# Column palletizing robot arm, 80 kg

## Who needs it
A state relief agency packs food and household goods in cartons, crates and closed sacks. Staff now stack pallets by hand. The agency buys by open tender for many depots and repairs its machines itself.

## Product
A floor-standing palletizing robot: a jointed arm that climbs a fixed column and keeps its load level. Gripper, control cabinet and safety fence are bought separately.

## Performance
- 80 kg at the tool flange, gripper included
- Reach 2,000 mm from the shoulder axis; lift 1,800 mm
- Tool face down to 450 mm above the floor or lower
- Shoulder ±100°, elbow ±145°, wrist ±360°
- Speeds: lift 600 mm/s, shoulder 129.6°/s, elbow 160°/s, wrist 296°/s
- Repeatability ±0.5 mm

## Site
- Bolted base within 500 x 500 mm
- Nothing above 3.5 m in operation
- 750 kg at most, for depot floors and forklifts
- Indoors, among loose tape and straps: lift guides and drive shielded on the loading side
- Electrical parts to IP40

## Interfaces
- Tool flange ISO 9409-1-100-6-M8
- Supply 380 V three-phase, 6 kVA
- Two air lines at 6 bar and an eight-wire 24 V lead to the outer arm

## Safety
- The load stays up after a stop, a fault or a power cut
- A full-speed overrun of lift or shoulder is caught without a collision
- Any motor can be changed with the arm raised

## Supply and price
- 300 machines a year
- A middle-priced product: bids are compared on price and on the cost of repairs
- Wearing parts in standard sizes that several suppliers can offer

**Design reasoning**

## What 80 kg at two metres does

The payload weighs 785 N. At full reach it tilts the shoulder with 785 x 2.0 = 1.57 kN m, and the elbow with 785 x 1.1 = 0.86 kN m. With the arm's own weight I estimate 2.6 and 1.1 kN m. At the column, whose centre is 425 mm behind the shoulder, the total is about 4 kN m forward, or 2.6 kN m sideways with the arm out to the side. These moments size the joints and the column more than the driving torques do.

## Two level links, the outer one underneath

All three rotary axes stand upright, so the tool stays level without a linkage and the rotary motors carry no weight. The links are 900 and 1,100 mm between axes.

The outer link hangs 170 mm below the inner. The tool face then comes down to 368 mm above the floor. With the outer link on top it would sit 340 mm higher, at 708 mm, and miss the 450 mm target.

The links are steel box sections, 220 x 100 x 5 and 180 x 100 x 4. Sand castings of this length would want thicker walls, and the arm carries every extra kilogram. Diamond windows lighten the sides and admit fingers for cables and nuts. Sleeves welded through the shoulder and elbow openings carry moment and twist past them.

## Lifting: a rack and a partial counterweight

A ball screw is the first alternative. A 32 mm screw with 20 mm lead must turn at 1,800 rpm for 600 mm/s, but over 2.2 m it whips at about 870 rpm. A 40 x 40 screw only just reaches the speed. A rack has no such limit, so I use module 2.5 with a 100 mm pinion.

Carriage, arm, payload and the hanging part of the drag chain come to an estimated 350 kg. Ten steel plates inside the column balance about 102 kg, which leaves some 2,430 N to hold. The 2 kW motor gives 6.4 x 25 x 0.9 / 0.05 = 2,880 N continuously. Without the plates it would have to hold about 3,430 N, above its continuous rating. Balancing everything with half the payload would add some 208 kg and break the mass limit. The remaining pull is always downward, which keeps the gears on one flank while the carriage stands.

At 600 mm/s the motor turns at 600 / 314 x 25 x 60 = 2,865 rpm. The 6,500 N peak is 325 N m at the pinion. With about 1% lost in each of three meshes, that is 325 / 0.99³ = 335 N m at the gearbox, over its 330, so the drive's peak must be set 2% lower.

## Getting round the cover

A slot in the front cover would let tape and straps into the rack. The cover therefore runs unbroken, and two slotted side bars reach round its edges. The drive must go round too.

A gearbox straight on the pinion shaft would put its 115 mm frame 142 to 258 mm from the centre plane, where the carrier for the drag chain's moving end stands from 152 to 324. Instead, three equal 40-tooth gears in the 30 mm front plate carry the drive 200 mm sideways. The price is two more meshes. The front plate shifts in its screw holes to set the rack mesh; two dowels then fix it.

## A column that stays straight

The column is a 300 x 200 x 7 box. A 14 mm plate welded from corner to corner carries both size 35 rails and the rack, so the arm's moments enter the side walls and don't bend the thin face. After welding, stress relief and straightening, all three seats are milled in one clamping.

The saddle has only the space between guide blocks and cover, so it is 13 mm thick. Twenty-six M8 screws of grade 12.9 hold it by friction on bare faces. They clamp only 5 mm, so they need thread lock and a controlled 40 N m.

## Joints chosen by tilt

Two-stage cycloidal reducers have their own angular-contact bearings, so the links need no others.

- **Shoulder:** 3,430 N m tilt capacity against 2.6 kN m. With the full load at full reach, the lift's acceleration must therefore stay below (3,430 / 2,600 - 1) x 9.81 = 3.1 m/s²; the settings I lay down for the controller hold it to 3. The motor gives 9.5 x 121 x 0.8 = 920 N m, and 2,300 at peak. The payload's inertia alone is 80 x 2² = 320 kg m², so acceleration stays below 7.2 rad/s².
- **Elbow:** 1,660 N m against 1.1 kN m. The reducer's 412 N m is the continuous limit; the peak is 1,029.
- **Wrist:** 2.4 x 63 x 0.8 = 121 N m.

At 3,000 rpm the shoulder reaches 149°/s and the elbow 171°/s. The wrist reaches only 286°/s; 296 needs 3,110 rpm.

## Stopping and holding

Holding the load takes 2,430 x 0.05 / 25 = 4.9 N m at the lift motor. If the chain parts, it takes 3,430 x 0.05 / 25 = 6.9 N m, so the spring brake is ordered for 1.3 times that, at least 9 N m. The brake's feed passes through the drive, the safety relay and both overtravel relays, so any of them closes it.

Hydraulic absorbers catch the carriage: 330 J below, against an estimated 290, and 170 J above, against 145. Single-use crash dampers catch the shoulder: 1,440 J against an estimated 1,310. That leaves out the drive: still pushing at its peak, it adds 2,300 x 0.036 / 0.2 = 414 J, too much for them. It needs a cut-off ahead of the dampers, which isn't in the model yet, or larger dampers. A reversible piece of rack on the carriage locks it at any working height while the lift motor or gearbox is off.

## Making 300 a year

Plates are laser- or flame-cut, tubes sawn, and both welded; no part needs a die of its own. The column's 7 mm wall lies between the stock 6.3 and 8 mm, but 300 columns, some 42 t a year, are enough to have it rolled to order. Seats are cut after welding, because welding moves them. Motor adapters and gearbox mount are turned or milled aluminium. Gears are hobbed from 16MnCr5, case-hardened and ground in the bore. Motors, reducers, gearbox, rails, rack, chain, bearings and absorbers are bought. The chosen suppliers' mounting faces must be checked before the adapters are cut.

## Lines through three moving axes

Leads and hoses rise in a tube beside the counterweight, leave at mid-height into a drag chain, and cross shoulder and elbow in free arches of conduit. The tool's socket and two air fittings sit on the outer link.

## Assembly and repair

The column gets its rails, rack, counterweight and head first. The saddle is linked to the chain at the very top, where the weight stands on two tubes and the chain is slack. It is then lowered and locked. Cover, gear train, bracket, inner link, lift motor, outer link and cables follow. For service the cover's screws and the head cap come off, and the cover lifts out upward.

## Check against the brief

- **Payload:** not yet shown. With its centre on the wrist axis and the lift's acceleration at 3 m/s², the shoulder's tilt is 2.6 x (1 + 3 / 9.81) = 3.40 kN m against 3.43, and the 2.6 is an estimate. It must be worked out from the pieces' weights, and the acceleration lowered to suit. The welds need a fatigue test. A crack at the column's seat plate or at the link sleeve above the elbow could drop the arm, so both must keep a safety factor of 1.35, which EN 1993-1-9 sets where a failure is grave. With a 5 mm column wall and a 3 mm sleeve I estimate ranges of 56 MPa against a limit of 58, and 125 against 132, which is too close. If stress falls in proportion, they need 5 x 56 x 1.35 / 58 = 6.5 mm and 3 x 125 x 1.35 / 132 = 3.8 mm. They have 7 and 4 mm, which brings the ranges to 40 and 94 MPa and the factors to 58 / 40 = 1.45 and 132 / 94 = 1.40; a new calculation must confirm this.
- **Reach, lift and ranges:** met, 2,000 and 1,800 mm; ±100°, ±145° and ±360°. These hold for each axis alone: with the shoulder turned back, the folded outer link can reach the column. Elbow and wrist have no mechanical stop, so the controller's settings bar those poses.
- **Tool height:** met, 368 mm.
- **Speeds:** met. At its rated speed the wrist's motor would give only 286 against 296°/s, so it is ordered for at least 3,200 rpm in short moves, as most of its size allow. That gives 3,200 x 6 / 63 = 305°/s.
- **Repeatability:** to be tested. The bare outer link rings at an estimated 48 Hz, near the wrist motor's 50 turns a second; a load lowers that. The sum must be repeated with the gripper's mass, and the wrist's cruising speed set clear of the result.
- **Base:** met, 450 x 440 mm.
- **Height:** met, about 3.10 m over the shoulder conduit with the upper absorber pushed in. Lifting out the front cover takes about 3.9 m, with the carriage at the bottom of its stroke.
- **Mass:** to be tested; 732 kg is specified. The pieces add up to about 722 kg, and leads, hoses, roller chain and grease to an estimated 10, so the first machine must be weighed. One more millimetre of column wall adds about 19 kg, so a stock 8 mm tube would bring it to 732 + 19 = 751 kg and break the limit.
- **Shielding:** met from the front. The cover's sides stay open for the side bars, so the fence must keep hands away.
- **IP40:** to be tested.
- **Tool flange, air and tool lead:** met, with six M8 on a 100 mm circle round a 63 mm recess, two 10 bar fittings for the 6 bar lines, and an 8-pole 24 V socket.
- **Supply:** 380 V met; 6 kVA to be tested. The motors total 7.75 kW, so they can't all run at rated power together. The controller's settings keep their sum within 6 kVA, which may slow the cycle.
- **Holding and overrun:** to be tested; brake and hydraulic absorbers have the margins above, the shoulder's dampers not yet. A downward overrun stops within 50 mm, at 0.6² / (2 x 0.05) = 3.6 m/s² on average. With the loaded arm at full reach that tilts the shoulder with 2.6 x (1 + 3.6 / 9.81) = 3.55 kN m, just over its 3.43 kN m rating. At a peak of twice that deceleration it is 2.6 x (1 + 7.2 / 9.81) = 4.5 kN m, and at the elbow 1.1 x (1 + 7.2 / 9.81) = 1.9 against 1.66. Such reducers commonly take twice their rated tilt for a moment, here 6.86 and 3.32 kN m, but the supplier must confirm this for emergency stops. A shoulder damper must be replaced after a blow.
- **Motor change with the arm raised:** met by the rack lock. At the very top of the stroke only about 23 mm of its 86 mm would meet the stock 2,000 mm rack, so a toothed piece 95 mm long stands 7 mm above that. Ten of the lock's eleven teeth then bear; the one at the joint is idle. A spare lock laid across the joint sets the piece in step before its screws are tightened.
- **Standard wearing parts:** met for rails, rack, chain, bearings and seals; missed for the lift's four gears, the counterweight's acetal bushes and the cover's sliders, which are made to drawing. Replacement reducers must match the mounting faces. The agency must be asked whether that will do.
- **Volume:** suits these processes at 300 a year.
- **Price and repair cost:** not costed; both must be, before a bid.

## Open points

Not yet settled, and so not in the model that follows:

- **Needed before release:** the new calculation of stresses in column wall and sleeve; the arm's moment at the shoulder; the shoulder and elbow reducers' tilt limits in an emergency stop; the shoulder drive's cut-off or larger dampers; the brake's test; the agency's answer on gears, acetal parts and reducers.
- **Can follow:** the cycle time within 6 kVA; the outer link's ringing with the gripper on; price and repair cost, before a bid.

design.py (build123d, millimetres) builds the pieces and their assembly, and ends with product, the parts list, where each made piece names the folder of its shop programs. Part 1 of 5:

FILE: design.py
"""Four-axis column palletizing robot: 80 kg, 2000 mm reach from the shoulder's axis, 1800 mm lift."""
from functools import cache
from itertools import accumulate
from math import acos, atan2, copysign, cos, degrees, pi, radians, sin, tan

from build123d import *


def ring(circle, count, first=0):
    """Points evenly spaced on a bolt circle."""
    turns = [radians(first + 360 * i / count) for i in range(count)]
    return [(circle / 2 * cos(a), circle / 2 * sin(a)) for a in turns]


def corners(u, v, about=(0, 0)):
    """Four points, u and v to each side of a centre."""
    return [(about[0] + i * u, about[1] + j * v) for i, j in ((1, 1), (-1, 1), (-1, -1), (1, -1))]


def row(first, pitch, count):
    return [first + pitch * i for i in range(count)]


SIDES = (-1, 1)

# ---------------------------------------------------------------- standard sizes
PITCH = {3: 0.5, 4: 0.7, 5: 0.8, 6: 1, 8: 1.25, 10: 1.5, 12: 1.75, 16: 2, 24: 3}  # ISO 261 coarse
CLEAR = {3: 3.4, 4: 4.5, 5: 5.5, 6: 6.6, 8: 9, 10: 11, 12: 13.5, 16: 17.5}  # ISO 273 medium
CAP_HEAD = {3: (5.5, 2.5), 4: (7, 3), 5: (8.5, 4), 6: (10, 5), 8: (13, 6), 10: (16, 8), 12: (18, 10)}  # ISO 4762: head, key
BUTTON_HEAD = {4: (7.6, 2.2, 2.5), 5: (9.5, 2.75, 3), 6: (10.5, 3.3, 4)}  # ISO 7380: head, height, key
NUT = {6: (10, 5.2), 8: (13, 6.8), 12: (18, 10.8), 16: (24, 14.8)}  # ISO 4032: across flats, height
COUNTERBORE = {8: (15, 9), 10: (18, 11)}  # DIN 974: diameter, depth
SUNK_HEAD, SINK = {3: (6.72, 2), 4: (8.96, 2.5), 8: (17.92, 5)}, {3: 6.8, 4: 9, 8: 18}  # ISO 10642: head, key; and its countersink
HEAVY_WASHER = (13, 35, 5)  # DIN 6340 M12: bore, diameter, thickness
LOCK_WASHER = {4: (4.3, 7, 0.5), 5: (5.3, 9, 0.6), 6: (6.4, 10, 0.7)}  # DIN 9250 S, pressed flat under a button head: bore, diameter, thickness
STRETCH_L = 10  # the sprocket's axle and the idler's pin are drilled clear so deep, so that their M12 screws stretch and stay tight
BEARING_BORE, BEARING_D, BEARING_W = 25, 47, 12  # 6005-2RS
BEARING_PRESS, BEARING_EDGE = 46.98, 0.6  # N7 seat for an outer ring that turns; the rings' chamfer
BEARING_LAND, BEARING_RELIEF = 32, 42  # shoulders that touch the inner ring only, and the outer ring only
IDLER_BORE, IDLER_D, IDLER_W, IDLER_PRESS, IDLER_LAND, IDLER_RELIEF = 55, 80, 13, 79.97, 61, 75  # 6911-2RS, with its seat and shoulders
KEY_W, KEY_H, KEY_L, KEY_SEAT, KEYWAY_TO = 10, 8, 28, 5, 19.3  # DIN 6885 on a 32 mm shaft
GEAR_SEAT_D, SHRINK_BORE = 32, 31.975  # the pinion shaft's gears go on at 170 C, below their temper, with 0.03 of play; grip and key share the 325 N m peak
DOWEL_D, DOWEL_L, DOWEL_PRESS = 8, 20, 7.98  # ISO 2338, and the undersize reamer for the end that is pressed in
PIN_HEAD_L, PIN_LAND, PIN_WAIST = 10, 1.6, 6.2  # DIN 6321 C: a diamond pin bears on two lands, so its hole may lie 0.05 nearer to the spigot or round dowel, or further
PIN_SHANK_D, PIN_SHANK_L, PIN_PRESS = 6, 9, 5.98  # its shank, pressed in up to the head's shoulder, and the undersize reamer for it; a blind hole over the head keeps it in
LEAD = 0.5  # lead-in chamfer on bores and spigots
SLIP = 0.03  # a spigot's clearance on its diameter
BORING_HEAD, MILLED_SLIP = 100, 0.06  # larger seats are milled, to the top of H8
FACING, SPOT_FACE, TOOLING_D = 1, 2, 9  # what is faced off a plate's side, and off a seat after welding; holes that work is held by
O_RING_CORD, O_RING_DROP, O_RING_GROOVE, O_RING_STRETCH = 2, 3.3, (2.7, 1.6), 1.02
O_RING_LEAD, O_RING_SLOPE = 2, 30  # the cone that an O-ring enters by
O_RING_MOUTH = O_RING_LEAD * tan(radians(O_RING_SLOPE))
ZERO_D, ZERO_DEPTH = 6, 7  # a setting pin through a pair of reamed holes finds the origin of each rotary axis

# ---------------------------------------------------------------- axes
SHOULDER_X = 425
INNER_LENGTH, OUTER_LENGTH = 900, 1100
ELBOW_X = SHOULDER_X + INNER_LENGTH
WRIST_X = ELBOW_X + OUTER_LENGTH
INNER_Z, OUTER_Z = 2160, 1990  # centre lines of the links
CARRIAGE_Z = 2025  # axis of the lift motor; the carriage's heights count from here
OVERRUN = 10  # from each end of the 1800 mm working stroke to its buffer; the overtravel switch trips on the way
SHOULDER_RANGE, ELBOW_RANGE, WRIST_RANGE = 100, 145, 360


class LowerBuffer:
    """Hydraulic shock absorber. Unbraked at 600 mm/s, the loaded carriage brings it 290 J."""
    stroke, length, joules, kg = 50, 120, 330, 0.63


class UpperBuffer:
    """Hydraulic shock absorber. Unbraked at 600 mm/s, the carriage brings it 145 J at most."""
    stroke, length, joules, kg = 25, 94, 170, 0.5


FREE_DOWN, FREE_UP = 1500 + OVERRUN, 300 + OVERRUN
LIFT_DOWN, LIFT_UP = FREE_DOWN + LowerBuffer.stroke, FREE_UP + UpperBuffer.stroke

# ---------------------------------------------------------------- foot and column
PAD_T, PAD_SIZE, FOOT_T, FOOT_R = 15, 100, 25, 40
FOOT_REAR, FOOT_FRONT, FOOT_W = -200, 250, 440
FOOT_TOP = PAD_T + FOOT_T
ANCHOR_D, ANCHOR_INSET = 22, 40  # M20 floor anchors
ANCHORS = corners((FOOT_FRONT - FOOT_REAR) / 2 - ANCHOR_INSET, FOOT_W / 2 - ANCHOR_INSET, ((FOOT_FRONT + FOOT_REAR) / 2, 0))
COLUMN_D, COLUMN_W, COLUMN_TOP = 200, 300, 2755
COLUMN_WALL, COLUMN_R = 7, 14
FACE_X, SIDE_Y = COLUMN_D / 2, COLUMN_W / 2
RING_T, RING_OPENING = 15, (168, 204)
COLUMN_L = COLUMN_TOP - RING_T - FOOT_TOP
RIB_T, RIB_NOSE = 15, 6
SIDE_RIB, SIDE_RIB_X = (62, 250), 50
REAR_RIB, REAR_RIB_Y = (92, 280), 128
EYE_X, EYE_Z, BOSS_D, BOSS_T = 10, 2070, 60, 15
BOSS_SPIGOT, BOSS_HOLE = (39.5, 15), 40  # goes through the wall, for the thread's length

# ---------------------------------------------------------------- rails, rack and stops, all
RAIL_Y, RAIL_W, RAIL_H, RAIL_L, RAIL_Z = 90, 34, 29, 2280, 475  # size 35 profile rail
RAIL_HOLES = row(RAIL_Z + 20, 80, 29)
RAIL_SINK = (14, 12)
BLOCK_W, BLOCK_L, BLOCK_H, BLOCK_GAP, BLOCK_HOLES, BLOCK_PORT_Z = 70, 110, 48, 7.5, 25, 39
BLOCKS_V = (85, 340)
BLOCKS = [(s * RAIL_Y, v) for s in SIDES for v in BLOCKS_V]
# One plate carries rails and rack. It spans the column from corner to corner, so that the arm's moments go into the side walls and don't bend the face.
SEAT_T, SEAT_PLATE_T, SEAT_L, SEAT_Z, SEAT_MARGIN = 10, 14, 2325, 430, 3  # the seats are sunk 4 deep into it, after welding
SEAT_WINDOW, SEAT_WINDOW_R, SEAT_WINDOWS_Z = (110, 100), 20, row(915, 180, 10)
SEAT_HELD_Z = row(630, 540, 4)  # tooling holes, right through plate and column; the box rail covers them at the back, between its own holes
SEAT_X = FACE_X + SEAT_T
MODULE, TEETH, BACKLASH = 2.5, 40, 0.15
GEAR_D = MODULE * TEETH
IDLER_Y, PINION_Y = GEAR_D, 2 * GEAR_D
RACK_SIZE, RACK_L = 25, 2000
RACK_Y = PINION_Y - GEAR_D / 2 + MODULE - RACK_SIZE  # its back
RACK_HOLES, RACK_HOLE_Y, RACK_SINK = row(SEAT_Z + 62.5, 125, 16), RACK_Y + 9, (11, 7)
TOP_RACK_Z, TOP_RACK_L = SEAT_Z + RACK_L + 7, 95  # for the parking dog only; a spare dog laid across the joint sets it in step
TOP_RACK_HOLES = row(TOP_RACK_Z + 17.5, 30, 3)
LUG_T, LUG_W, LUG_D, LUG_NOTCH, LUG_LEAD_HOLE = 20, 104, 41, (24, 31), (10, 8)  # the seats' depth is set from the lugs' tips, which the saddle passes by 3
LUG_X = FACE_X + SEAT_PLATE_T
BUFFER_AT, BUFFER_THREAD, BUFFER_NOSE, BUFFER_RING = (135, 32), 33, 12, (39.5, 6.5)  # M33 x 1.5, with its lock ring
BUFFER_BUTTON, BUFFER_ROD_D, BUFFER_GUIDE = (25, 19), 10, 25
SWITCH, SWITCH_Y, SWITCH_HEAD, SWITCH_SCREWS = (32, 20, 8), -30, 9, [(-15, s * 6) for s in SIDES]  # the striker's back passes 3 mm over its face
SWITCH_SEAT, SWITCH_SEAT_BACK, SWITCH_SEAT_T = (54, 28), 12, 12  # a pocket in the seat plate, longer on the lead's side
FACE_TUBE_D, FACE_TUBE_WALL, FACE_TUBE_Z, FACE_TUBE_L = 10, 1.5, 480, 2270  # takes the lower switch's lead up past the blocks
FACE_TUBE_AT = (LUG_X + FACE_TUBE_D / 2, -135)

# ---------------------------------------------------------------- head and counterweight inside
CHAIN_PITCH, SPROCKET_TEETH, ROLLER_D = 15.875, 27, 10.16  # ISO 606 10B-1
SPROCKET_R = CHAIN_PITCH / sin(pi / SPROCKET_TEETH) / 2
CHAIN_X, SPROCKET_Z = 2 * SPROCKET_R, 2860
SPACER_L = 6
HUB_L = 2 * BEARING_W + SPACER_L
CHAIN_PIN, CHAIN_PLATE, CHAIN_INSIDE = (5.08, 19.6), (14.7, 1.5), 13.4
BRIDGE_T, BRIDGE_W = 12, 270
HAND_HOLE, HAND_HOLE_X = (94, 84), -31  # with the carriage down, the chain's end on the counterweight is in reach here
BRIDGE_TOP = COLUMN_TOP + BRIDGE_T
BRIDGE_SCREWS = corners(70, 120)
BRIDGE_CABLE_HOLE, BRIDGE_CABLE_D = (-62, -70), 20
TOP_Z, HOOD_TOP, HOOD_REAR, HOOD_W, SKIN_T, BRACKET_T = 2970, 2960, -187, 200, 1.5, 3
CHEEK_T, CHEEK_W, CHEEK_Y = 12, 80, HUB_L / 2 + SPACER_L
HOOD_H = HOOD_TOP - BRIDGE_TOP
CHEEK_H = HOOD_H - SKIN_T
CHEEK_MID_Y = CHEEK_Y + CHEEK_T / 2
HOOD_SCREWS_X, HEAD_SCREWS_Z = (40, 80), (2815, 2930)
# The axle's screw clamps the bearings to one cheek only; its thick end slides in the other, so the fork may be 5 narrow or wide.
AXLE_L, AXLE_THREAD, AXLE_TOMMY = HUB_L + SPACER_L + CHEEK_T - 1.5, 28, 6
AXLE_HEAD = (BEARING_LAND, SPACER_L + CHEEK_T + 2 * AXLE_TOMMY)
HEAD_PLATE_W, HEAD_PLATE_FRONT, HEAD_SLOT = 386, 135, (36, 2945)
HEAD_CAP_FRONT, HEAD_CAP_SCREWS = 183, [(122, y) for y in row(-180, 120, 4)]
CLINCH_SHANK, CLINCH_BODY = (6.4, 0.9), (8.7, 2)  # self-clinching nut M5
LEADS_Y, LEADS_STAND, LEADS_HOLE, LEADS_CLAMP_X, LEADS_CLAMP_D = -85, 14, 16, 65, 10  # the switches' leads cross the bridge outside the cheeks
LEADS_Z = BRIDGE_TOP + LEADS_STAND
WEIGHT_PLATE, WEIGHT_T, WEIGHT_COUNT, WEIGHT_Z = (160, 168), 50, 10, 560
WEIGHT_TOP = WEIGHT_Z + WEIGHT_COUNT * WEIGHT_T
ROD_D, ROD_Y, ROD_FOOT, ROD_HEAD, ROD_THREADS, ROD_WASHER = 16, 60, 20, 40, (30, 70), (17, 30, 3)  # the nuts on the bridge pull each rod to 8 kN
ROD_L = ROD_FOOT + BRIDGE_TOP - FOOT_TOP + ROD_HEAD
RODS = [(0, s * ROD_Y) for s in SIDES]
REST_D, REST_WALL, REST_L = 30, 6, WEIGHT_Z - LIFT_UP - FOOT_TOP  # with the carriage at the very top, the weight stands on two tubes and the chain can be opened
BUSH_D, BUSH_L, BUSH_SINK, BUSH_PLATES = 24, 30, 30, (1, WEIGHT_COUNT - 1)  # each bush's head lies in a countersink, under the next plate
HANGER_D, HANGER_BELOW, HANGER_ABOVE = 16, 35, 35

# ---------------------------------------------------------------- front cover
COVER_X, COVER_W, COVER_DEPTH, COVER_Z, COVER_R = 175, 366, 36, 42, 4
COVER_L = TOP_Z - BRACKET_T - 1 - COVER_Z
BAR_SIZE, BAR_L, BAR_FIXINGS, COVER_SCREWS_Y = 20, 350, (-90, 90), (-140, 0, 140)
BAR_X = COVER_X - SKIN_T - BAR_SIZE / 2
BARS_Z = (FOOT_TOP + BAR_SIZE / 2, TOP_Z - BRACKET_T - BAR_SIZE / 2)

# ---------------------------------------------------------------- the column's back
BOX_RAIL, BOX_RAIL_Z, BOX_RAIL_L = (25, 20), 262, 2360
BOX_RAIL_HOLES = row(BOX_RAIL_Z + 20, 60, 39)
BOX_RAIL_SCREWS = BOX_RAIL_HOLES[2::6]
BOX_RAIL_CLEAR, BOX_RAIL_SINK = 5.8, (10, 6)  # ISO 273 coarse and DIN 974, for M5: the screws float in them, so that all seven find the column's threads
BOX_W, BOX_H, BOX_D, BOX_Z, LID_LIP = 214, 278, 136, 2438, 18
BOX_X = -FACE_X - BOX_RAIL[1]
BOX_SCREWS = [z - BOX_Z for z in (BOX_RAIL_HOLES[34], BOX_RAIL_HOLES[37])]
LID_SCREWS, LID_SCREW_DEPTH = (-100, 100), BOX_D - 9
BOARD, BOARD_T, BOARD_HOLES, BOARD_AT, STANDOFF_L = (120, 80), 1.6, [*corners(55, 35), (-25, 35), (25, 35)], (0, -15), 10
CELL_Y, CELL_SCREWS, CELL_SCREW_D = -26, (23.25, 6), 2.65  # AA holder
TERMINAL_Y, TERMINAL_H, SWITCH_TERMINAL_X = 39, 5, 40  # where the leads enter the board's terminals
CONDUIT_X, CONDUIT_D, CONDUIT_BORE, ENTRY_BLOCK = -160, 22, 17, (75, 80, 20)
VENT, VENT_V, VENT_MAT = (190, 12), 122, (204, 24, 3)  # a slot high in the lid, with a black filter mat behind it
STAY_W, STAY_Z, STAY_SCREWS_Z = 50, 2640, (2660, 2725)
SOCKET_PLATE, SOCKET_PLATE_T, SOCKET_Z, SOCKET_WINDOW, SOCKET_PLATE_SCREWS = 150, 5, 125, 127, corners(66, 66)
SOCKETS, SOCKET_CUT, SOCKET_SCREWS = [(s * 36, 0) for s in SIDES], (35, 65), corners(16, 41.5)  # size 10B bulkhead housing, 57 wide over its levers
HOSE_Y, HOSE_HOLE_D = 34, 12
HOSE_HOLES = [(s * HOSE_Y, 64) for s in SIDES]
AIR_W, AIR_Z, AIR_REAR, AIR_LEAF, AIR_LIP, AIR_SCREWS = 116, 258, -245, 55, 22, [(s * 45, 218) for s in SIDES]
CONTROL_TUBE_D, CONTROL_TUBE_WALL, CONTROL_TUBE_Z, CONTROL_TUBE_L = 20, 2, 200, 2400  # keeps the board's cable off the counterweight
CONTROL_TUBE_AT = (-70, COLUMN_WALL + CONTROL_TUBE_D / 2 - SIDE_Y)
COUPLINGS, COUPLING_D = [(-205, s * HOSE_Y) for s in SIDES], 20

# ---------------------------------------------------------------- drag chain
DRAG_W, DRAG_H, DRAG_PITCH, DRAG_WALL, DRAG_BAR, DRAG_LAP, DRAG_PIN = 96, 56, 33, 9, (16, 6), 22, 12
DRAG_FIXED_LINKS, DRAG_BEND_LINKS, DRAG_MOVING_LINKS, DRAG_BEND = 14, 10, 31, 30  # and the most that one pivot bends
DRAG_LINKS, DRAG_TURN = DRAG_FIXED_LINKS + DRAG_BEND_LINKS + DRAG_MOVING_LINKS, 180 / DRAG_BEND_LINKS
DRAG_Y, DRAG_FIXED_X, DRAG_BEND_Z = 270, 5, 920
DRAG_MOVING_X = DRAG_FIXED_X + DRAG_PITCH / sin(radians(DRAG_TURN / 2))
DRAG_FIXED_Z, DRAG_MOVING_Z = (DRAG_BEND_Z + links * DRAG_PITCH for links in (DRAG_FIXED_LINKS, DRAG_MOVING_LINKS))
DRAG_SCREWS, DRAG_SCREW_DROP = [DRAG_Y + s * 25 for s in SIDES], DRAG_PITCH / 2
DRAG_OUTER_Y = DRAG_Y + DRAG_W / 2 + 6
DUCT_Z, DUCT_BOTTOM, DUCT_TOP, DUCT_DEPTH, DUCT_FOOT = 1425, 1350, 1515, 64, 45
DUCT_X = DRAG_FIXED_X - DRAG_H / 2
DUCT_SCREWS = [(DUCT_X - 30, z) for z in (1440, 1495)]
OUTLET, OUTLET_D = (DRAG_FIXED_X + 8, 1470), 58  # where the cables leave the column
RISER_D, RISER_WALL, RISER_Z, RISER_L = 48.3, 2, 400, 1050  # keeps them off the counterweight, its mitred top as far as the outlet
RISER_Y = SIDE_Y - COLUMN_WALL - RISER_D / 2

# ---------------------------------------------------------------- carriage: (y, height above the lift motor's axis)
CARRIAGE_W, CARRIAGE_LOW, CARRIAGE_HIGH, PLATE_T, PLATE_X = 408, -75, 405, 30, 178
PLATE_FACE = PLATE_X + PLATE_T
SADDLE_T, SADDLE_W, SADDLE_LOW, SADDLE_WINDOW, SADDLE_RIDGE = 13, 356, 25, (90, 170, 150), (8, 2)
SADDLE_SINK = (COUNTERBORE[8][0], 8)  # its screws hold the arm's sideways moment by friction: cap screws at 40 N m, on bare faces, their heads flush behind the cover
SADDLE_X = SEAT_X + BLOCK_H
SIDE_BAR_X, SIDE_BAR_INNER, SIDE_BAR_SLOT, SIDE_BAR_WEB, SHORT_BAR_LOW = 119, 157, (175, 188), 14, 75
RIDGES_Y = [(RAIL_Y + BLOCK_W / 2, SIDE_BAR_INNER), (SADDLE_RIDGE[0] - SIDE_BAR_INNER, -SIDE_BAR_INNER)]  # inner and outer flank of each
SIDE_ROWS = row(-49, 72, 7)
SADDLE_ROWS = [v for v in SIDE_ROWS if v > SHORT_BAR_LOW]
INNER_LEG_Y, OUTER_LEG_Y = (SIDE_BAR_INNER + SIDE_BAR_SLOT[0]) / 2, (SIDE_BAR_SLOT[1] + CARRIAGE_W / 2) / 2
SIDE_SCREWS = [(-OUTER_LEG_Y, v) for v in SIDE_ROWS] + [(OUTER_LEG_Y, v) for v in SADDLE_ROWS]  # the play in their holes sets the pinion's mesh
SIDE_DOWELS, SIDE_DOWEL_L = {-1: (-OUTER_LEG_Y, -13), 1: (OUTER_LEG_Y, 347)}, 50  # reamed through both once the mesh is set, they keep it
GREASE_X, GREASE_ROWS = SEAT_X + BLOCK_PORT_Z, (190, 220)  # a nipple on a side bar's back, and a line, for each guide block
# The parking dog rides on the short side bar's back, teeth outward. Turned round, it meshes with the rack and locks the carriage at any working height
DOG_T, DOG_V, DOG_TEETH, DOG_BACK, DOG_SCREWS, DOG_SLIDE, DOG_WASHER = 8, 125, 11, 11, (-15, 15), 8, (8.4, 16, 1.6)  # its slots allow one pitch
SLIDER, SLIDER_X, SLIDER_SCREWS_Y = (50, 12), COVER_X + 0.5, row(-15, 15, 3)  # acetal pads keep the cover off the plate
SLIDERS_V = (CARRIAGE_LOW + SLIDER[1] / 2, CARRIAGE_HIGH - SLIDER[1] / 2)
SLIDER_SCREWS = [(y, v) for v in SLIDERS_V for y in SLIDER_SCREWS_Y]
STRIKER, STRIKER_V, STRIKER_SCREWS = (100, 70, 35), 290, corners(35, 20)  # takes the chain, trips the switches and meets the buffers
BLOCK_SCREWS = [p for at in BLOCKS for p in corners(BLOCK_HOLES, BLOCK_HOLES, at)]
SADDLE_SCREWS = [(s * INNER_LEG_Y, v) for s in SIDES for v in SADDLE_ROWS] + [(y, v + STRIKER_V) for y, v in STRIKER_SCREWS]
UPPER_STOP_Z = CARRIAGE_Z + STRIKER_V + STRIKER[1] / 2 + FREE_UP
LOWER_STOP_Z = CARRIAGE_Z + STRIKER_V - STRIKER[1] / 2 - FREE_DOWN

# Three equal gears, shut in the front plate, take the drive round the cover's edge to the pinion
GEAR_X, GEAR_W, GEAR_L, GEAR_HUB_D, GEAR_POCKET_D, GEAR_POCKET_DEPTH = 185, 14, 30, 50, 109, 23
GEAR_LID_T, GEAR_LID_HALF, GEAR_LID_R, GEAR_LID_PLAY, GEAR_LID_SCREWS = 4, 57.5, 12, 0.3, [(y, s * 50) for y in (-46, 50, 138) for s in SIDES]
PINION_X, PINION_W = SEAT_X + 24, 23  # its front face
COLLAR_D, COLLAR_L, WAIST_D, WAIST_R = 38, (2, 9), 28, 2  # the shaft is waisted where the cover's edge passes
SEAL_PASS_D, SEAL_SLOPE = 35, 25  # the seal's lip passes the pinion's collar freely, and climbs a cone onto its own
GEAR_SEAL = (48, GEAR_LID_T)
SEAT_SPARE, END_FLOAT = 1, 0.3  # a gear's seat is longer than its hub, and the bearings' housing longer than the shaft
SHAFT_X = PINION_X - GEAR_L - SEAT_SPARE - BEARING_W
SHAFT_L = GEAR_X + GEAR_L + SEAT_SPARE + BEARING_W - SHAFT_X
SHAFT_KEYS = (PINION_X - GEAR_L / 2 - SHAFT_X, GEAR_X + GEAR_L / 2 - SHAFT_X)
IDLER_GEAR_W, IDLER_HEAD_T, IDLER_STUB_D, IDLER_FLOAT = IDLER_W + 2, 2, 25, 0.1
NIPPLE_Z = (GEAR_LID_T + GEAR_POCKET_DEPTH) / 2  # grease goes in at the plate's lower edge, and out at the plug in its ear
EAR_Y, EAR_HALF, EAR_R = 266, 72, 12
HOUSING_X, HOUSING_INNER_Y, HOUSING_FLOOR = SHAFT_X - 6, 155, BEARING_W + 6
GUARD_GAP = 1.5  # over the rack's side: the loaded arm leans the carriage's lower end toward it
GUARD_X, GUARD_T, GUARD_Y, GUARD_HALF, GUARD_SCREWS = SEAT_X + RACK_SIZE + GUARD_GAP, 2, (143, 179), 70, [(170, s * 64) for s in SIDES]
HOUSING_STEP = GUARD_X - HOUSING_X  # carries the guard; the cover's edge passes in front of both
HOUSING_SCREWS = [(y, s * v) for y, v in ((OUTER_LEG_Y, 64), (254, 60)) for s in SIDES]
HOUSING_DOWELS = [(232, s * 63) for s in SIDES]  # a round dowel, and a diamond pin above it
CAP_D, CAP_T, CAP_SPIGOT, CAP_BOSS, CAP_SCREWS = 86, 9, (60, 4), (60, 26), ring(74, 4, 45)
# The gearbox has the output end of the stock 115 frame: 110 spigot, four 9 holes on a 130 circle, 32 shaft with a 10 x 40 key, ending 65 from the face.
GEARBOX_FRAME, GEARBOX_FLANGE_T, GEARBOX_L, GEARBOX_RATIO = 115, 12, 130, 25
GEARBOX_SPIGOT, GEARBOX_SPIGOT_L, GEARBOX_SHOULDER, GEARBOX_SHAFT_L, GEARBOX_KEY_L, GEARBOX_HOLES = 110, 12, 14, 65, 40, ring(130, 4, 45)
GEARBOX_X = GEAR_X + GEARBOX_SHAFT_L
MOUNT_L, MOUNT_FRAME, MOUNT_CORNER, MOUNT_FLANGE, MOUNT_SCREWS = GEARBOX_X - PLATE_FACE, 120, 156, (164, 130, 10), corners(72, 56)  # the square block between plate and gearbox
MOUNT_SPIGOT_L, MOUNT_BORE = 3, 106  # the drive gear passes its bore
DRIVE_GEAR_L, DRIVE_HUB_D, DRIVE_BORE, DRIVE_SET_Z = GEARBOX_SHAFT_L - GEARBOX_SHOULDER, 56, 32.02, 30  # slides onto the gearbox's key, and two set screws hold it
CARRIER_FOOT, CARRIER_Y, CARRIER_HALF, CARRIER_SCREWS = 32, 152, 68, [(134, s * 58) for s in SIDES]  # holds the drag chain's moving end
# Cable clamps, as (bundle, height of its centre): one size grips the arm's seven lines, the other a motor's two leads
ARM_CLAMP, PAIR_CLAMP, CLAMP_TAB = (24, 20), (17, 18), 17
BAR_CLAMPS_X, BAR_CLAMP_TAP_V, MOUNT_CLAMP_X, MOUNT_CLAMP_TAP_Y = (162, 134), 203, 234, 32

# ---------------------------------------------------------------- shoulder bracket
BRACKET_Z, BRACKET_FRONT, BRACKET_INSIDE, WALL_T, WALL_H, BASE_T, BACK_T = 2237, 560, 240, 12, 80, 25, 18
BRACKET_TOP, BACK_LOW, BACK_HIGH = CARRIAGE_Z + CARRIAGE_HIGH, 85, 385
BASE_X = (PLATE_FACE + BACK_T - SHOULDER_X, BRACKET_FRONT - WALL_T - SHOULDER_X)
BRACKET_SCREWS = [(s * 98, v) for s in SIDES for v in (110, 175, 315, 370)]
BRACKET_DOWELS = [(0, 140), (0, 345)]  # a round dowel, and a diamond pin above it
BASE_SEAT_D, BASE_DRAINS = 224, [(x, s * 100) for x in (-180, 103) for s in SIDES]
BRACKET_CHEEK_X, CHEEK_PATTERN = PLATE_FACE + SPOT_FACE, corners(40, 13, (120, 96))  # the cheeks stand clear of the back's facing
CHEEK_PAIR_TAP, CHEEK_ARM_TAPS = CHEEK_PATTERN[1], [CHEEK_PATTERN[3], (270, CHEEK_PATTERN[3][1])]  # for cable clamps on the far cheek
BRACKET_CHEEK_TAPS = [*CHEEK_PATTERN, (21, 35), (51, 35), CHEEK_ARM_TAPS[1]]
# One degree beyond the shoulder's range the link's side meets a crash damper, 200 from the axis, and is at rest 3 degrees before it would reach the front plate
STOP_D, STOP_L, STOP_STUD, STOP_STROKE, STOP_JOULES = 40, 58, 12, 36, 1440  # at full speed, arm, rotor and payload bring 1310 J
STOP_Y, STOP_V, STOP_TILT, STOP_RISE = 151, 163, 16, 15  # the middle of its foot, on a wedge that aims it at the link
STOP_BLOCK, STOP_BLOCK_W, STOP_BLOCK_SCREWS = (-30, 20), 70, [(-11, s * 26) for s in SIDES]
STOP_SCREWS = [(s * (STOP_Y + y), STOP_V + v) for s in SIDES for y, v in STOP_BLOCK_SCREWS]
STOP_DOG_X, STOP_DOG_T, STOP_DOG_H = 203, 20, 28  # a strut across the inside of the link takes the 40 kN into its top wall
PLATE_WINDOW = (130, 120, 242)  # lightens the front plate behind the bracket
GUSSET, GUSSET_Y = (55, 110), 68
POST_T, POST_W, POST_TOP, POST_LIP, POST_GLAND_X, POST_HOLE = 4, 118, 2484, 685, 602, (2432, 34)
POST_SCREWS = corners(36, 20, (0, WALL_H / 2))

# ---------------------------------------------------------------- links
LINK_H, SEAT_PAD, HUB_RING_T, END_T, END_PLAY, SLEEVE_PLAY, TOOLING_INSET = 100, 10, 10, 4, 0.2, 0.1, 17
SEAT_TOP = SEAT_PAD + SPOT_FACE
HUB_RING_CHAMFER = 4  # the outer link's ring fills its sleeve, and is chamfered for the sleeve's fillet weld
SLEEVE_LAND, SLEEVE_BEVEL = 0.5, 60  # each sleeve is bevelled inside where it meets its seat, and welded through its whole wall
DIAMOND_H, DIAMOND_R, PEEP_D, PEEP_X = 60, 5, 20, 18  # the windows' tips are rounded, for the cutter and against cracks
GLAND_THREAD, GLAND_HOLE, GLAND_D, GLAND_H, GLAND_BORE = 36, 37, 48, 48, 28  # M36 x 1.5
GLAND_THREAD_L, GLAND_WASHER_D, GLAND_WASHER_T = 15, 54, 3
LOOP_D, LOOP_GRIP = 31.2, 25  # NW 26 conduit arches over shoulder and elbow, and swivels in the glands
TOOL_PLATE_X, TOOL_PLATE, TOOL_PLATE_SCREWS, TOOL_HOLES = 835, (110, 64), corners(48, 25), (24, 17)
TOOL_SOCKET, TOOL_AIR, TOOL_SOCKET_D, TOOL_AIR_D = (-16, 0), [(12, 0), (33, 0)], 16, 10  # M16 x 1 and M10 x 1
GROMMET_X, GROMMET_D = INNER_LENGTH - 108, 32  # for the elbow motor's leads
ZERO_PASSAGE = 10  # lets the elbow's setting pin through the tube's walls
GREASE_POINT_X, GREASE_LINE_Z, GREASE_LINE_HOLE = 235, 40, 8  # a line leads from the shoulder's reducer to a nipple under the link, beyond the lift motor


class Inner:
    """The inner link, from the shoulder axis. Wall, sleeves, openings and tooling holes."""
    length, width, wall, root, tip = INNER_LENGTH, 220, 5, 95, 90
    diamond, diamonds, glands, peep_z = 180, (260, 610), (312, 660), 8
    sleeve, sleeve_wall, tip_sleeve, tip_sleeve_wall, hub_ring = 168, 5, 170, 4, 146
    tip_opening, held_at = tip_sleeve + SLEEVE_PLAY, (glands[0], GROMMET_X)
    seat_w, root_seat, tip_seat, root_face, tip_face, adapter_face = 196, (-88, 135), (-197, 84), 164, 162, 161


class Outer:
    """The outer link, from the elbow axis. Wall, sleeve, openings and tooling holes."""
    length, width, wall, root, tip = OUTER_LENGTH, 180, 4, 65, 85
    diamond, diamonds, glands, peep_z = 200, row(290, 315, 3), (226,), -6
    sleeve, sleeve_wall, hub_ring = 120, 5, 108
    tip_opening, held_at = 142, (glands[0], TOOL_PLATE_X + TOOL_SOCKET[0])
    seat_w, root_seat, tip_seat, root_face, tip_face, adapter_face = 160, (-61, 75), (-165, 80), 130, 148, 140


# ---------------------------------------------------------------- servo motors
class BigPlug:
    """Keyed M23 angle plug."""
    d, length, thread, engaged, neck, boot, reach = 30, 22, 23, 8, 12, 16, 24


class MidPlug:
    """Keyed M17 angle plug; it passes the glands' holes."""
    d, length, thread, engaged, neck, boot, reach = 22, 17, 17, 6, 15, 13, 18


class SmallPlug:
    """Keyed M15 angle plug."""
    d, length, thread, engaged, neck, boot, reach = 20, 14, 15, 5, 3, 11, 16


class Servo180:
    """3 kW, 9.5 N m at 3000 rpm."""
    frame, corner, body, cap_d, cap_l, flange, flute = 180, 230, 241, 115, 52, 18, 15
    spigot, circle, screw, shaft, shaft_l, key, end_screw = 114.3, 200, 12, 35, 79, (10, 3), 8
    stator, ribs, power_z, encoder_z, plug = (160, 96), (), 205, 268, BigPlug


class Servo130:
    """2 kW, 6.4 N m at 3000 rpm."""
    frame, corner, body, cap_d, cap_l, flange, flute = 130, 165, 200, 96, 52, 12, 10
    spigot, circle, screw, shaft, shaft_l, key, end_screw = 110, 145, 8, 22, 55, (6, 2.5), 6
    stator, ribs, power_z, encoder_z, plug = (112, 66), (-30, -18, 18, 30), 177, 232, BigPlug


class LiftServo(Servo130):
    body, power_z, encoder_z = 173, 150, 205


class ElbowServo(Servo130):
    plug = MidPlug


class Servo80:
    """750 W, 2.4 N m at 3000 rpm."""
    frame, corner, body, cap_d, cap_l, flange, flute = 80, 104, 99, None, 55, 8, 7
    spigot, circle, screw, shaft, shaft_l, key, end_screw = 70, 90, 6, 19, 35, (6, 2.5), 5
    stator, ribs, power_z, encoder_z, plug = (70, 42), (-16, 16), 83, 122, SmallPlug


# ---------------------------------------------------------------- cycloidal reducers; heights count from the top of the case's flange
class Shoulder:
    """125N class: 1225 N m, tilting moment 3430 N m."""
    ratio, servo = 121, Servo180
    d, spigot, hub, pilot, above, flange, neck, face = 221, 186, 160, 60, 12, 25, 45, 65
    circle, screw, hub_circle, hub_screw, hub_count = 204, 10, 125, 12, 12
    z = BRACKET_Z + BASE_T - SPOT_FACE + flange
    motor_z, sleeve, stem, seal = 2415, 50, 30, (68, 8)
    adapter_z, adapter_d, adapter_top, cavity, plug_z = z, 170, 2375, 120, 2340
    zero = (88, 86)


class Elbow:
    """42N class: 412 N m, tilting moment 1660 N m."""
    ratio, servo = 105, ElbowServo
    d, spigot, hub, pilot, above, flange, neck, face = 159, 136, 118, 40, 20, 22, 44, 50
    circle, screw, hub_circle, hub_screw, hub_count = 147, 6, 84, 10, 9
    z = INNER_Z - LINK_H / 2 - SEAT_PAD
    motor_z, sleeve, stem, seal = INNER_Z + LINK_H / 2 + 1, 35, 22, (50, 8)
    adapter_z, adapter_d, adapter_top, cavity, plug_z = z + SEAT_PAD - FACING, 160, motor_z, 120, INNER_Z + Inner.peep_z
    zero = (52, 69)


class Wrist:
    """25N class: 245 N m, tilting moment 784 N m."""
    ratio, servo = 63, Servo80
    d, spigot, hub, pilot, above, flange, neck, face = 133, 113, 94, 40, 20, 16, 35, 40
    circle, screw, hub_circle, hub_screw, hub_count = 123, 5, 64, 8, 6
    z = OUTER_Z - LINK_H / 2 - SEAT_PAD
    motor_z, sleeve, stem, seal = 2018, 30, 18, (42, 7)
    adapter_z, adapter_d, adapter_top, cavity, plug_z = z + SEAT_PAD - FACING, 138, motor_z, 72, OUTER_Z + Outer.peep_z


CASE_SCREWS, PILOT_L, INPUT_REACH, SEAL_DROP = 16, 5, 20, 14
SHOULDER_FLANGE_T, SHOULDER_NECK_D, SHOULDER_SEAL_RISE, SHOULDER_PLUG_TURN = 22, 124, 6, 120  # the plug looks out over the bracket's wall
SHOULDER_FLANGE_D = Shoulder.circle + 3 * Shoulder.screw  # the adapter's flange, down inside the bracket
MOTOR_PLATE_BORE, MOTOR_PLATE_SCREWS = SHOULDER_NECK_D + 1, ring(150, 6)
WRIST_NECK_D, WRIST_FLANGE_T = 104, 24
DRUM_D, DRUM_H, DRUM_WEB, DRUM_BORE = 145, 58, 4, 135
TOOL_D, TOOL_T, TOOL_RECESS, TOOL_SCREWS, TOOL_PIN = 125, 22, (63, 6), ring(100, 6, 30), ring(100, 1)  # ISO 9409-1-100-6-M8
TOOL_Z = Wrist.z - Wrist.face - TOOL_T  # below the drum, so that a gripper's plate turns clear of it
WRIST_ZERO_Z = TOOL_Z + 12

BASE = (Align.CENTER, Align.CENTER, Align.MIN)
HANG = (Align.CENTER, Align.CENTER, Align.MAX)


# ================================================================ features
def facing(way, x_dir):
    """Makes a function that places a piece with its z along way."""
    return lambda x=0, y=0, z=0: Location(Plane((x, y, z), x_dir, way))


up, down = facing((0, 0, 1), (1, 0, 0)), facing((0, 0, -1), (1, 0, 0))
front, rear = facing((1, 0, 0), (0, 1, 0)), facing((-1, 0, 0), (0, -1, 0))
near, far = facing((0, -1, 0), (1, 0, 0)), facing((0, 1, 0), (-1, 0, 0))
upright, upright_rear = facing((1, 0, 0), (0, 0, 1)), facing((-1, 0, 0), (0, 0, 1))  # for bars that are made lying along x


def on(z, points):
    return [(x, y, z) for x, y in points]


def drilled(places, d, depth=None):
    with Locations(*places):
        Hole(d / 2, depth)


def tapped(places, size, depth):
    """Blind threads: the tap drill goes three pitches deeper."""
    drilled(places, size, depth)
    drilled(places, size - PITCH[size], depth + 3 * PITCH[size])


def sunk(places, d, mouth, depth=None):
    with Locations(*places):
        CounterSinkHole(d / 2, mouth / 2, depth, 90)


def bored(places, d, depth=None):
    """Reamed or bored seats, with a lead-in."""
    sunk(places, d, d + 2 * LEAD, depth)


def seat_d(spigot):
    return spigot + MILLED_SLIP * (spigot > BORING_HEAD)


def counterbored(places, size, counterbore=None):
    d, depth = counterbore or COUNTERBORE[size]
    with Locations(*places):
        CounterBoreHole(CLEAR[size] / 2, d / 2, depth)


def chamfered(points):
    """A closed outline in which a third number is the chamfer of that corner."""
    outline = []
    for i, (r, z, *size) in enumerate(points):
        corner = Vector(r, z)
        others = [Vector(*points[(i + s) % len(points)][:2]) for s in SIDES]
        outline += [tuple(corner + (o - corner).normalized() * size[0])[:2] for o in others] if size else [(r, z)]
    return outline


def half_section(points):
    """The sketch that a turned piece is revolved from: (radius, height)."""
    with BuildSketch(Plane.XZ) as sketch:
        with BuildLine():
            Polyline(*chamfered(points), close=True)
        make_face()
    return sketch.sketch


def folded(plane, points, t, inside_r=None):
    """The section of a folded sheet about its centre line; the usual inside radius is one thickness."""
    with BuildSketch(plane) as sketch:
        with BuildLine():
            FilletPolyline(*points, radius=(inside_r or t) + t / 2)
        trace(line_width=t)
    return sketch.sketch


def block(xs, ys, zs, mode=Mode.ADD):
    """A box between two values on each axis."""
    with Locations(tuple(sum(s) / 2 for s in (xs, ys, zs))):
        Box(*(abs(s[1] - s[0]) for s in (xs, ys, zs)), mode=mode)


def round_bar(d, z0, z1, mode=Mode.ADD):
    with Locations((0, 0, min(z0, z1))):
        Cylinder(d / 2, abs(z1 - z0), align=BASE, mode=mode)


def hexagon(flats, z0, z1, mode=Mode.ADD):
    with BuildSketch(Plane.XY.offset(z0)) as sketch:
        RegularPolygon(flats / 2, 6, major_radius=False)
    extrude(sketch.sketch, z1 - z0, mode=mode)


def tray(w, h, depth, t):
    """A folded tray on z = 0, its walls meeting corner to corner."""
    x, y, flat_x, flat_y = (w - t) / 2, (h - t) / 2, w / 2 - 2 * t, h / 2 - 2 * t
    extrude(folded(Plane.YZ, [(-y, depth), (-y, t / 2), (y, t / 2), (y, depth)], t), flat_x, both=True)
    extrude(folded(Plane.XZ, [(-x, depth), (-x, t / 2), (x, t / 2), (x, depth)], t), flat_y, both=True)
    wing, low = t - 0.2, 3 * t
    for s in SIDES:
        block((-flat_x - wing, flat_x + wing), (s * h / 2, s * (h / 2 - t)), (low, depth))
        block((s * w / 2, s * (w / 2 - t)), (-flat_y - wing, flat_y + wing), (low, depth))


def gear_outline():
    """Involute teeth, 20 degrees; a tooth stands on +x."""
    pitch_r, pressure = GEAR_D / 2, radians(20)
    base_r, root_r, tip_r = pitch_r * cos(pressure), pitch_r - 1.25 * MODULE, pitch_r + MODULE
    involute = lambda a: tan(a) - a
    half = lambda r: (pi * MODULE / 2 - BACKLASH) / GEAR_D + involute(pressure) - involute(acos(base_r / r))
    start = root_r + 0.35 * MODULE
    flank = [(root_r, half(start) + 0.3 * MODULE / root_r), (root_r + 0.1 * MODULE, half(start) + 0.09 * MODULE / root_r)]
    flank += [(r, half(r)) for r in row(start, (tip_r - start) / 4, 5)]
    polar = lambda r, a: (r * cos(a), r * sin(a))
    with BuildSketch() as sketch:
        with BuildLine():
            for a in row(0, 2 * pi / TEETH, TEETH):
                rising, falling = ([polar(r, a + s * h) for r, h in flank] for s in SIDES)
                ThreePointArc(*rising[:3])
                ThreePointArc(*rising[2::2])
                ThreePointArc(rising[-1], polar(tip_r, a), falling[-1])
                ThreePointArc(*falling[2::2])
                ThreePointArc(*falling[:3])
                ThreePointArc(falling[0], polar(root_r, a + pi / TEETH), polar(root_r, a + 2 * pi / TEETH - flank[0][1]))
        make_face()
    return sketch.sketch


RACK_STEP = pi * MODULE


def rack_gap():
    """The space between two teeth of a rack: (along it, depth under the tips)."""
    slope = tan(radians(20))
    mouth, root = RACK_STEP / 4 + MODULE * slope, RACK_STEP / 4 - 1.25 * MODULE * slope
    return [(-mouth, 0), (-root, 2.25 * MODULE), (root, 2.25 * MODULE), (mouth, 0)]


def rack_teeth(z, length):
    """The toothed edge of a rack that starts at height z, in step with the pinion."""
    first, gap = (CARRIAGE_Z - z + RACK_STEP / 2) % RACK_STEP + RACK_STEP / 2, rack_gap()
    return [(x + u, v - RACK_SIZE) for x in row(first, RACK_STEP, int((length - first - gap[-1][0]) / RACK_STEP) + 1) for u, v in gap]


def cut_teeth(width):
    with BuildSketch() as gaps:
        Circle(GEAR_D)
        add(gear_outline(), mode=Mode.SUBTRACT)
    extrude(gaps.sketch, width, mode=Mode.SUBTRACT)


# ================================================================ column weldment
def make_foot_plate():
    with BuildPart() as part:
        with BuildSketch():
            with Locations(((FOOT_FRONT + FOOT_REAR) / 2, 0)):
                RectangleRounded(FOOT_FRONT - FOOT_REAR, FOOT_W, FOOT_R)
        extrude(amount=FOOT_T)
        drilled(ANCHORS, ANCHOR_D)
        drilled(RODS, ROD_D)  # M16
        drilled([(BAR_X, y) for y in BAR_FIXINGS], 6)  # M6
    return part.part


def make_foot_pad():
    """Its origin is the anchor hole; the round corner lies toward +x +y."""
    with BuildPart() as part:
        with BuildSketch() as sketch:
            with Locations((ANCHOR_INSET - PAD_SIZE / 2, ANCHOR_INSET - PAD_SIZE / 2)):
                Rectangle(PAD_SIZE, PAD_SIZE)
            fillet(sketch.vertices().sort_by(Axis((0, 0, 0), (1, 1, 0)))[-1], FOOT_R)
            Circle(ANCHOR_D / 2, mode=Mode.SUBTRACT)
        extrude(amount=PAD_T)
    return part.part

def rib(reach, height, t):
    """A gusset with its square corner on the origin, notched to clear the seam there."""
    with BuildPart() as part:
        with BuildSketch():
            Polygon((RIB_NOSE, 0), (reach, 0), (reach, RIB_NOSE), (RIB_NOSE / 2, height), (0, height), (0, RIB_NOSE), align=None)
        extrude(amount=t)
    return part.part


def make_side_rib():
    return rib(*SIDE_RIB, RIB_T)


def make_rear_rib():
    return rib(*REAR_RIB, RIB_T)


COLUMN_BACK_TAPS = [*((0, z) for z in (*BOX_RAIL_SCREWS, *STAY_SCREWS_Z)), *AIR_SCREWS, *((y, SOCKET_Z + z) for y, z in SOCKET_PLATE_SCREWS)]


def make_column():
    """Box section 300 x 200 x 7, standing on z = 0."""
    reach = COLUMN_WALL + 2
    with BuildPart() as part:
        with BuildSketch():
            RectangleRounded(COLUMN_D, COLUMN_W, COLUMN_R)
            offset(amount=-COLUMN_WALL, mode=Mode.SUBTRACT)
        extrude(amount=COLUMN_L)
        drilled([rear(-FACE_X, 0, SOCKET_Z - FOOT_TOP)], SOCKET_WINDOW, reach)
        drilled([rear(-FACE_X, y, SOCKET_Z + z - FOOT_TOP) for y, z in HOSE_HOLES], HOSE_HOLE_D, reach)
        drilled([rear(-FACE_X, y, z - FOOT_TOP) for y, z in COLUMN_BACK_TAPS], 5, reach)  # M5
        drilled([far(x, SIDE_Y, z - FOOT_TOP) for x, z in DUCT_SCREWS], 5, reach)  # M5
        drilled([far(OUTLET[0], SIDE_Y, OUTLET[1] - FOOT_TOP)], OUTLET_D, reach)
        drilled([far(EYE_X, SIDE_Y, EYE_Z - FOOT_TOP)], BOSS_HOLE)
        drilled([front(FACE_X, 0, z - FOOT_TOP) for z in SEAT_HELD_Z], TOOLING_D)
        drilled([front(FACE_X, 0, SOCKET_Z - FOOT_TOP)], 5, reach)  # M5 earth screw, masked bright, across from the sockets' window
    return part.part


def pipe(d, wall, length):
    with BuildPart() as part:
        round_bar(d, 0, length)
        Hole(d / 2 - wall)
    return part.part


def make_riser_tube():
    with BuildPart() as part:
        add(pipe(RISER_D, RISER_WALL, RISER_L + RISER_D))
        split(bisect_by=Plane((0, 0, RISER_L), z_dir=(0, 1, 1)), keep=Keep.BOTTOM)
    return part.part


def make_control_tube():
    return pipe(CONTROL_TUBE_D, CONTROL_TUBE_WALL, CONTROL_TUBE_L)


def make_face_tube():
    return pipe(FACE_TUBE_D, FACE_TUBE_WALL, FACE_TUBE_L)


def make_head_ring():
    with BuildPart() as part:
        with BuildSketch():
            RectangleRounded(COLUMN_D, COLUMN_W, COLUMN_R)
            RectangleRounded(*RING_OPENING, 8, mode=Mode.SUBTRACT)
        extrude(amount=RING_T)
        drilled(BRIDGE_SCREWS, 8)  # M8
    return part.part


SEATS_Y = [(RAIL_Y - RAIL_W / 2 - SEAT_MARGIN, RAIL_Y + RAIL_W / 2 + SEAT_MARGIN), (-RAIL_Y - RAIL_W / 2, RAIL_W / 2 + SEAT_MARGIN - RAIL_Y), (-SIDE_Y, -RACK_Y)]  # second rail, master rail, rack
SWITCH_ENDS = [(LOWER_STOP_Z, 1), (UPPER_STOP_Z, -1)]  # each with the way that its head points


def make_seat_plate():
    """Lies along x from its lower end, on z = 0; y is the robot's -y. The land between their seats is the shoulder for the master rail and for the rack."""
    with BuildPart() as part:
        with BuildSketch():
            Rectangle(SEAT_L, COLUMN_W, align=(Align.MIN, Align.CENTER))
            with Locations(*((z - SEAT_Z, 0) for z in SEAT_WINDOWS_Z)):
                RectangleRounded(*SEAT_WINDOW, SEAT_WINDOW_R, mode=Mode.SUBTRACT)
        extrude(amount=SEAT_PLATE_T)
        for span in SEATS_Y:
            block((0, SEAT_L), span, (SEAT_T, SEAT_PLATE_T), Mode.SUBTRACT)
        with BuildSketch(Plane.XY.offset(SWITCH_SEAT_T)):
            with Locations(*((z - way * SWITCH_SEAT_BACK - SEAT_Z, -SWITCH_Y) for z, way in SWITCH_ENDS)):
                RectangleRounded(*SWITCH_SEAT, 6)
        extrude(amount=SEAT_PLATE_T, mode=Mode.SUBTRACT)
        drilled([(z - SEAT_Z, s * RAIL_Y) for s in SIDES for z in RAIL_HOLES], 8)  # M8
        drilled([(z - SEAT_Z, -RACK_HOLE_Y) for z in RACK_HOLES + TOP_RACK_HOLES], 6)  # M6
        tapped([(z + way * x - SEAT_Z, y - SWITCH_Y, SWITCH_SEAT_T) for z, way in SWITCH_ENDS for x, y in SWITCH_SCREWS], 3, 9)
        drilled([(z - SEAT_Z, 0) for z in SEAT_HELD_Z], TOOLING_D)
    return part.part


EYE_BOSS = [(0, -BOSS_SPIGOT[1]), (BOSS_SPIGOT[0] / 2, -BOSS_SPIGOT[1], 1), (BOSS_SPIGOT[0] / 2, 0), (BOSS_D / 2, 0), (BOSS_D / 2, BOSS_T, 1), (0, BOSS_T)]


def make_eye_boss():
    with BuildPart() as part:
        revolve(half_section(EYE_BOSS))
        Hole(24 / 2)  # M24, for the eye bolt
    return part.part


def make_stop_lug():
    """Carries a buffer. The chain passes through its notch, and a switch's lead through its small hole."""
    with BuildPart() as part:
        with BuildSketch():
            Rectangle(LUG_D, LUG_W, align=(Align.MIN, Align.CENTER))
            with Locations((LUG_D, 0)):
                RectangleRounded(2 * LUG_NOTCH[1], LUG_NOTCH[0], 8, mode=Mode.SUBTRACT)
        extrude(amount=LUG_T)
        drilled([(BUFFER_AT[0] - LUG_X, BUFFER_AT[1])], BUFFER_THREAD)  # M33 x 1.5
        drilled([(LUG_LEAD_HOLE[0], SWITCH_Y)], LUG_LEAD_HOLE[1])
    return part.part


# ================================================================ head, counterweight and covers
def make_head_bridge():
    with BuildPart() as part:
        with BuildSketch():
            RectangleRounded(COLUMN_D, BRIDGE_W, 6)
            with Locations((HAND_HOLE_X, 0)):
                RectangleRounded(*HAND_HOLE, 15, mode=Mode.SUBTRACT)
        extrude(amount=BRIDGE_T)
        drilled(BRIDGE_SCREWS, CLEAR[8])
        drilled(RODS, CLEAR[ROD_D])
        drilled([BRIDGE_CABLE_HOLE], BRIDGE_CABLE_D)
        drilled([(LEADS_CLAMP_X - CLAMP_TAB, LEADS_Y)], 6)  # M6
    return part.part


def fork_cheek(bore):
    """x as on the robot, y up from the bridge."""
    with BuildPart() as part:
        block((FACE_X - CHEEK_W, FACE_X), (0, CHEEK_H), (0, CHEEK_T))
        bored([(SPROCKET_R, SPROCKET_Z - BRIDGE_TOP, CHEEK_T)], bore)
        tapped([far(x, CHEEK_H, CHEEK_T / 2) for x in HOOD_SCREWS_X], 5, 12)
        tapped([front(FACE_X, z - BRIDGE_TOP, CHEEK_T / 2) for z in HEAD_SCREWS_Z], 5, 12)
    return part.part


def make_sprocket_cheek():
    return fork_cheek(BEARING_BORE)


def make_slide_cheek():
    return fork_cheek(AXLE_HEAD[0])


def pin_profile(head_d, head_t, *steps):
    """A headed bearing pin, the underside of its head on z = 0. Each step, (diameter, end), is a g6 seat."""
    points = [(0, -head_t), (head_d / 2, -head_t, 0.3), (head_d / 2, 0)]
    for d, end in steps:
        points += [(d / 2 - 0.005, points[-1][1]), (d / 2 - 0.005, end, 1)]
    return [*points, (0, steps[-1][1])]


AXLE_HEAD_R, AXLE_R = AXLE_HEAD[0] / 2 - 0.01, BEARING_BORE / 2 - 0.005  # both are g6
AXLE = [(0, -AXLE_HEAD[1]), (AXLE_HEAD_R, -AXLE_HEAD[1], LEAD), (AXLE_HEAD_R, 0, LEAD), (AXLE_R, 0), (AXLE_R, AXLE_L, 1), (0, AXLE_L)]
SPACER = [(BEARING_BORE / 2 + 0.1, 0, 0.3), (BEARING_LAND / 2, 0, 0.3), (BEARING_LAND / 2, SPACER_L, 0.3), (BEARING_BORE / 2 + 0.1, SPACER_L, 0.3)]
BUSH_R, BUSH_BORE_R = BUSH_D / 2 - 0.05, ROD_D / 2 + 0.25
BUSH = [(BUSH_BORE_R, 0, LEAD), (BUSH_SINK / 2 - LEAD, 0), (BUSH_SINK / 2 - LEAD, LEAD), (BUSH_R, BUSH_SINK / 2 - BUSH_R), (BUSH_R, BUSH_L, 1), (BUSH_BORE_R, BUSH_L, LEAD)]


def make_sprocket_axle():
    with BuildPart() as part:
        revolve(half_section(AXLE))
        tapped([(0, 0, AXLE_L)], 12, AXLE_THREAD)
        drilled([(0, 0, AXLE_L)], CLEAR[12], STRETCH_L)
        drilled([front(0, 0, AXLE_TOMMY - AXLE_HEAD[1])], AXLE_TOMMY)  # a bar holds it while its screw is tightened
    return part.part


def make_sprocket_spacer():
    with BuildPart() as part:
        revolve(half_section(SPACER))
    return part.part


def make_weight_plate():
    with BuildPart() as part:
        with BuildSketch():
            RectangleRounded(*WEIGHT_PLATE, 12)
        extrude(amount=WEIGHT_T)
        Hole(CLEAR[HANGER_D] / 2)
        sunk(on(WEIGHT_T, RODS), BUSH_D, BUSH_SINK)
    return part.part


def make_weight_bush():
    with BuildPart() as part:
        revolve(half_section(BUSH))
    return part.part


def make_guide_rod():
    """M16 at both ends."""
    with BuildPart() as part:
        round_bar(ROD_D, 0, ROD_L)
        chamfer(part.edges().filter_by(GeomType.CIRCLE), 1.5)
    return part.part


def make_weight_rest():
    return pipe(REST_D, REST_WALL, REST_L)


def make_head_plate():
    """Closes the hood's front; its slot is open below, so that it straddles the chain. Origin on the column's face, at its top."""
    t, height = BRACKET_T, TOP_Z - BRACKET_T - COLUMN_TOP
    slot_w, slot_top = HEAD_SLOT
    with BuildPart() as part:
        extrude(folded(Plane.XZ, [(t / 2, 0), (t / 2, height - t / 2), (HEAD_PLATE_FRONT - FACE_X, height - t / 2)], t), HEAD_PLATE_W / 2, both=True)
        with BuildSketch(Plane.YZ):
            RectangleRounded(slot_w, 2 * (slot_top - COLUMN_TOP), 4)
        extrude(amount=t, mode=Mode.SUBTRACT)
        drilled([front(t, s * CHEEK_MID_Y, z - COLUMN_TOP) for s in SIDES for z in HEAD_SCREWS_Z], CLEAR[5], t)
        drilled([front(t, LEADS_Y, LEADS_Z - COLUMN_TOP)], LEADS_HOLE, t)
        drilled([(x - FACE_X, y, height) for x, y in HEAD_CAP_SCREWS], CLINCH_SHANK[0], t)
    return part.part


def make_head_cap():
    """Holds the top of the cover, and is screwed on from above."""
    with BuildPart() as part:
        with BuildSketch():
            with Locations(((FACE_X + HEAD_CAP_FRONT) / 2, 0)):
                RectangleRounded(HEAD_CAP_FRONT - FACE_X, HEAD_PLATE_W, 3)
        extrude(amount=BRACKET_T)
        drilled(HEAD_CAP_SCREWS, CLEAR[5])
        drilled([(BAR_X, y) for y in BAR_FIXINGS], CLEAR[6])
    return part.part


def make_hood():
    """Top and back in one fold; its origin is on the column's axis, level with the bridge."""
    t = SKIN_T
    with BuildPart() as part:
        extrude(folded(Plane.XZ, [(HOOD_REAR + t / 2, 0), (HOOD_REAR + t / 2, HOOD_H - t / 2), (FACE_X, HOOD_H - t / 2)], t), HOOD_W / 2 - t, both=True)
        drilled([(x, s * CHEEK_MID_Y) for x in HOOD_SCREWS_X for s in SIDES], CLEAR[5])
    return part.part


def make_hood_side():
    with BuildPart() as part:
        with BuildSketch() as sketch:
            Polygon((HOOD_REAR, 0), (FACE_X, 0), (FACE_X, HOOD_H), (HOOD_REAR, HOOD_H), align=None)
            fillet(sketch.vertices().group_by(Axis.Y)[-1].sort_by(Axis.X)[0], 2 * SKIN_T)
        extrude(amount=SKIN_T)
    return part.part


def make_hood_stay():
    """Origin on the column's back, at the stay's lower end."""
    t, height = BRACKET_T, BRIDGE_TOP - STAY_Z
    with BuildPart() as part:
        extrude(folded(Plane.XZ, [(-t / 2, 0), (-t / 2, height - t / 2), (HOOD_REAR + FACE_X, height - t / 2)], t), STAY_W / 2, both=True)
        drilled([rear(0, 0, z - STAY_Z) for z in STAY_SCREWS_Z], CLEAR[5], t)
        drilled([(CONDUIT_X + FACE_X, 0, height)], CONDUIT_D + 0.5, t)
    return part.part
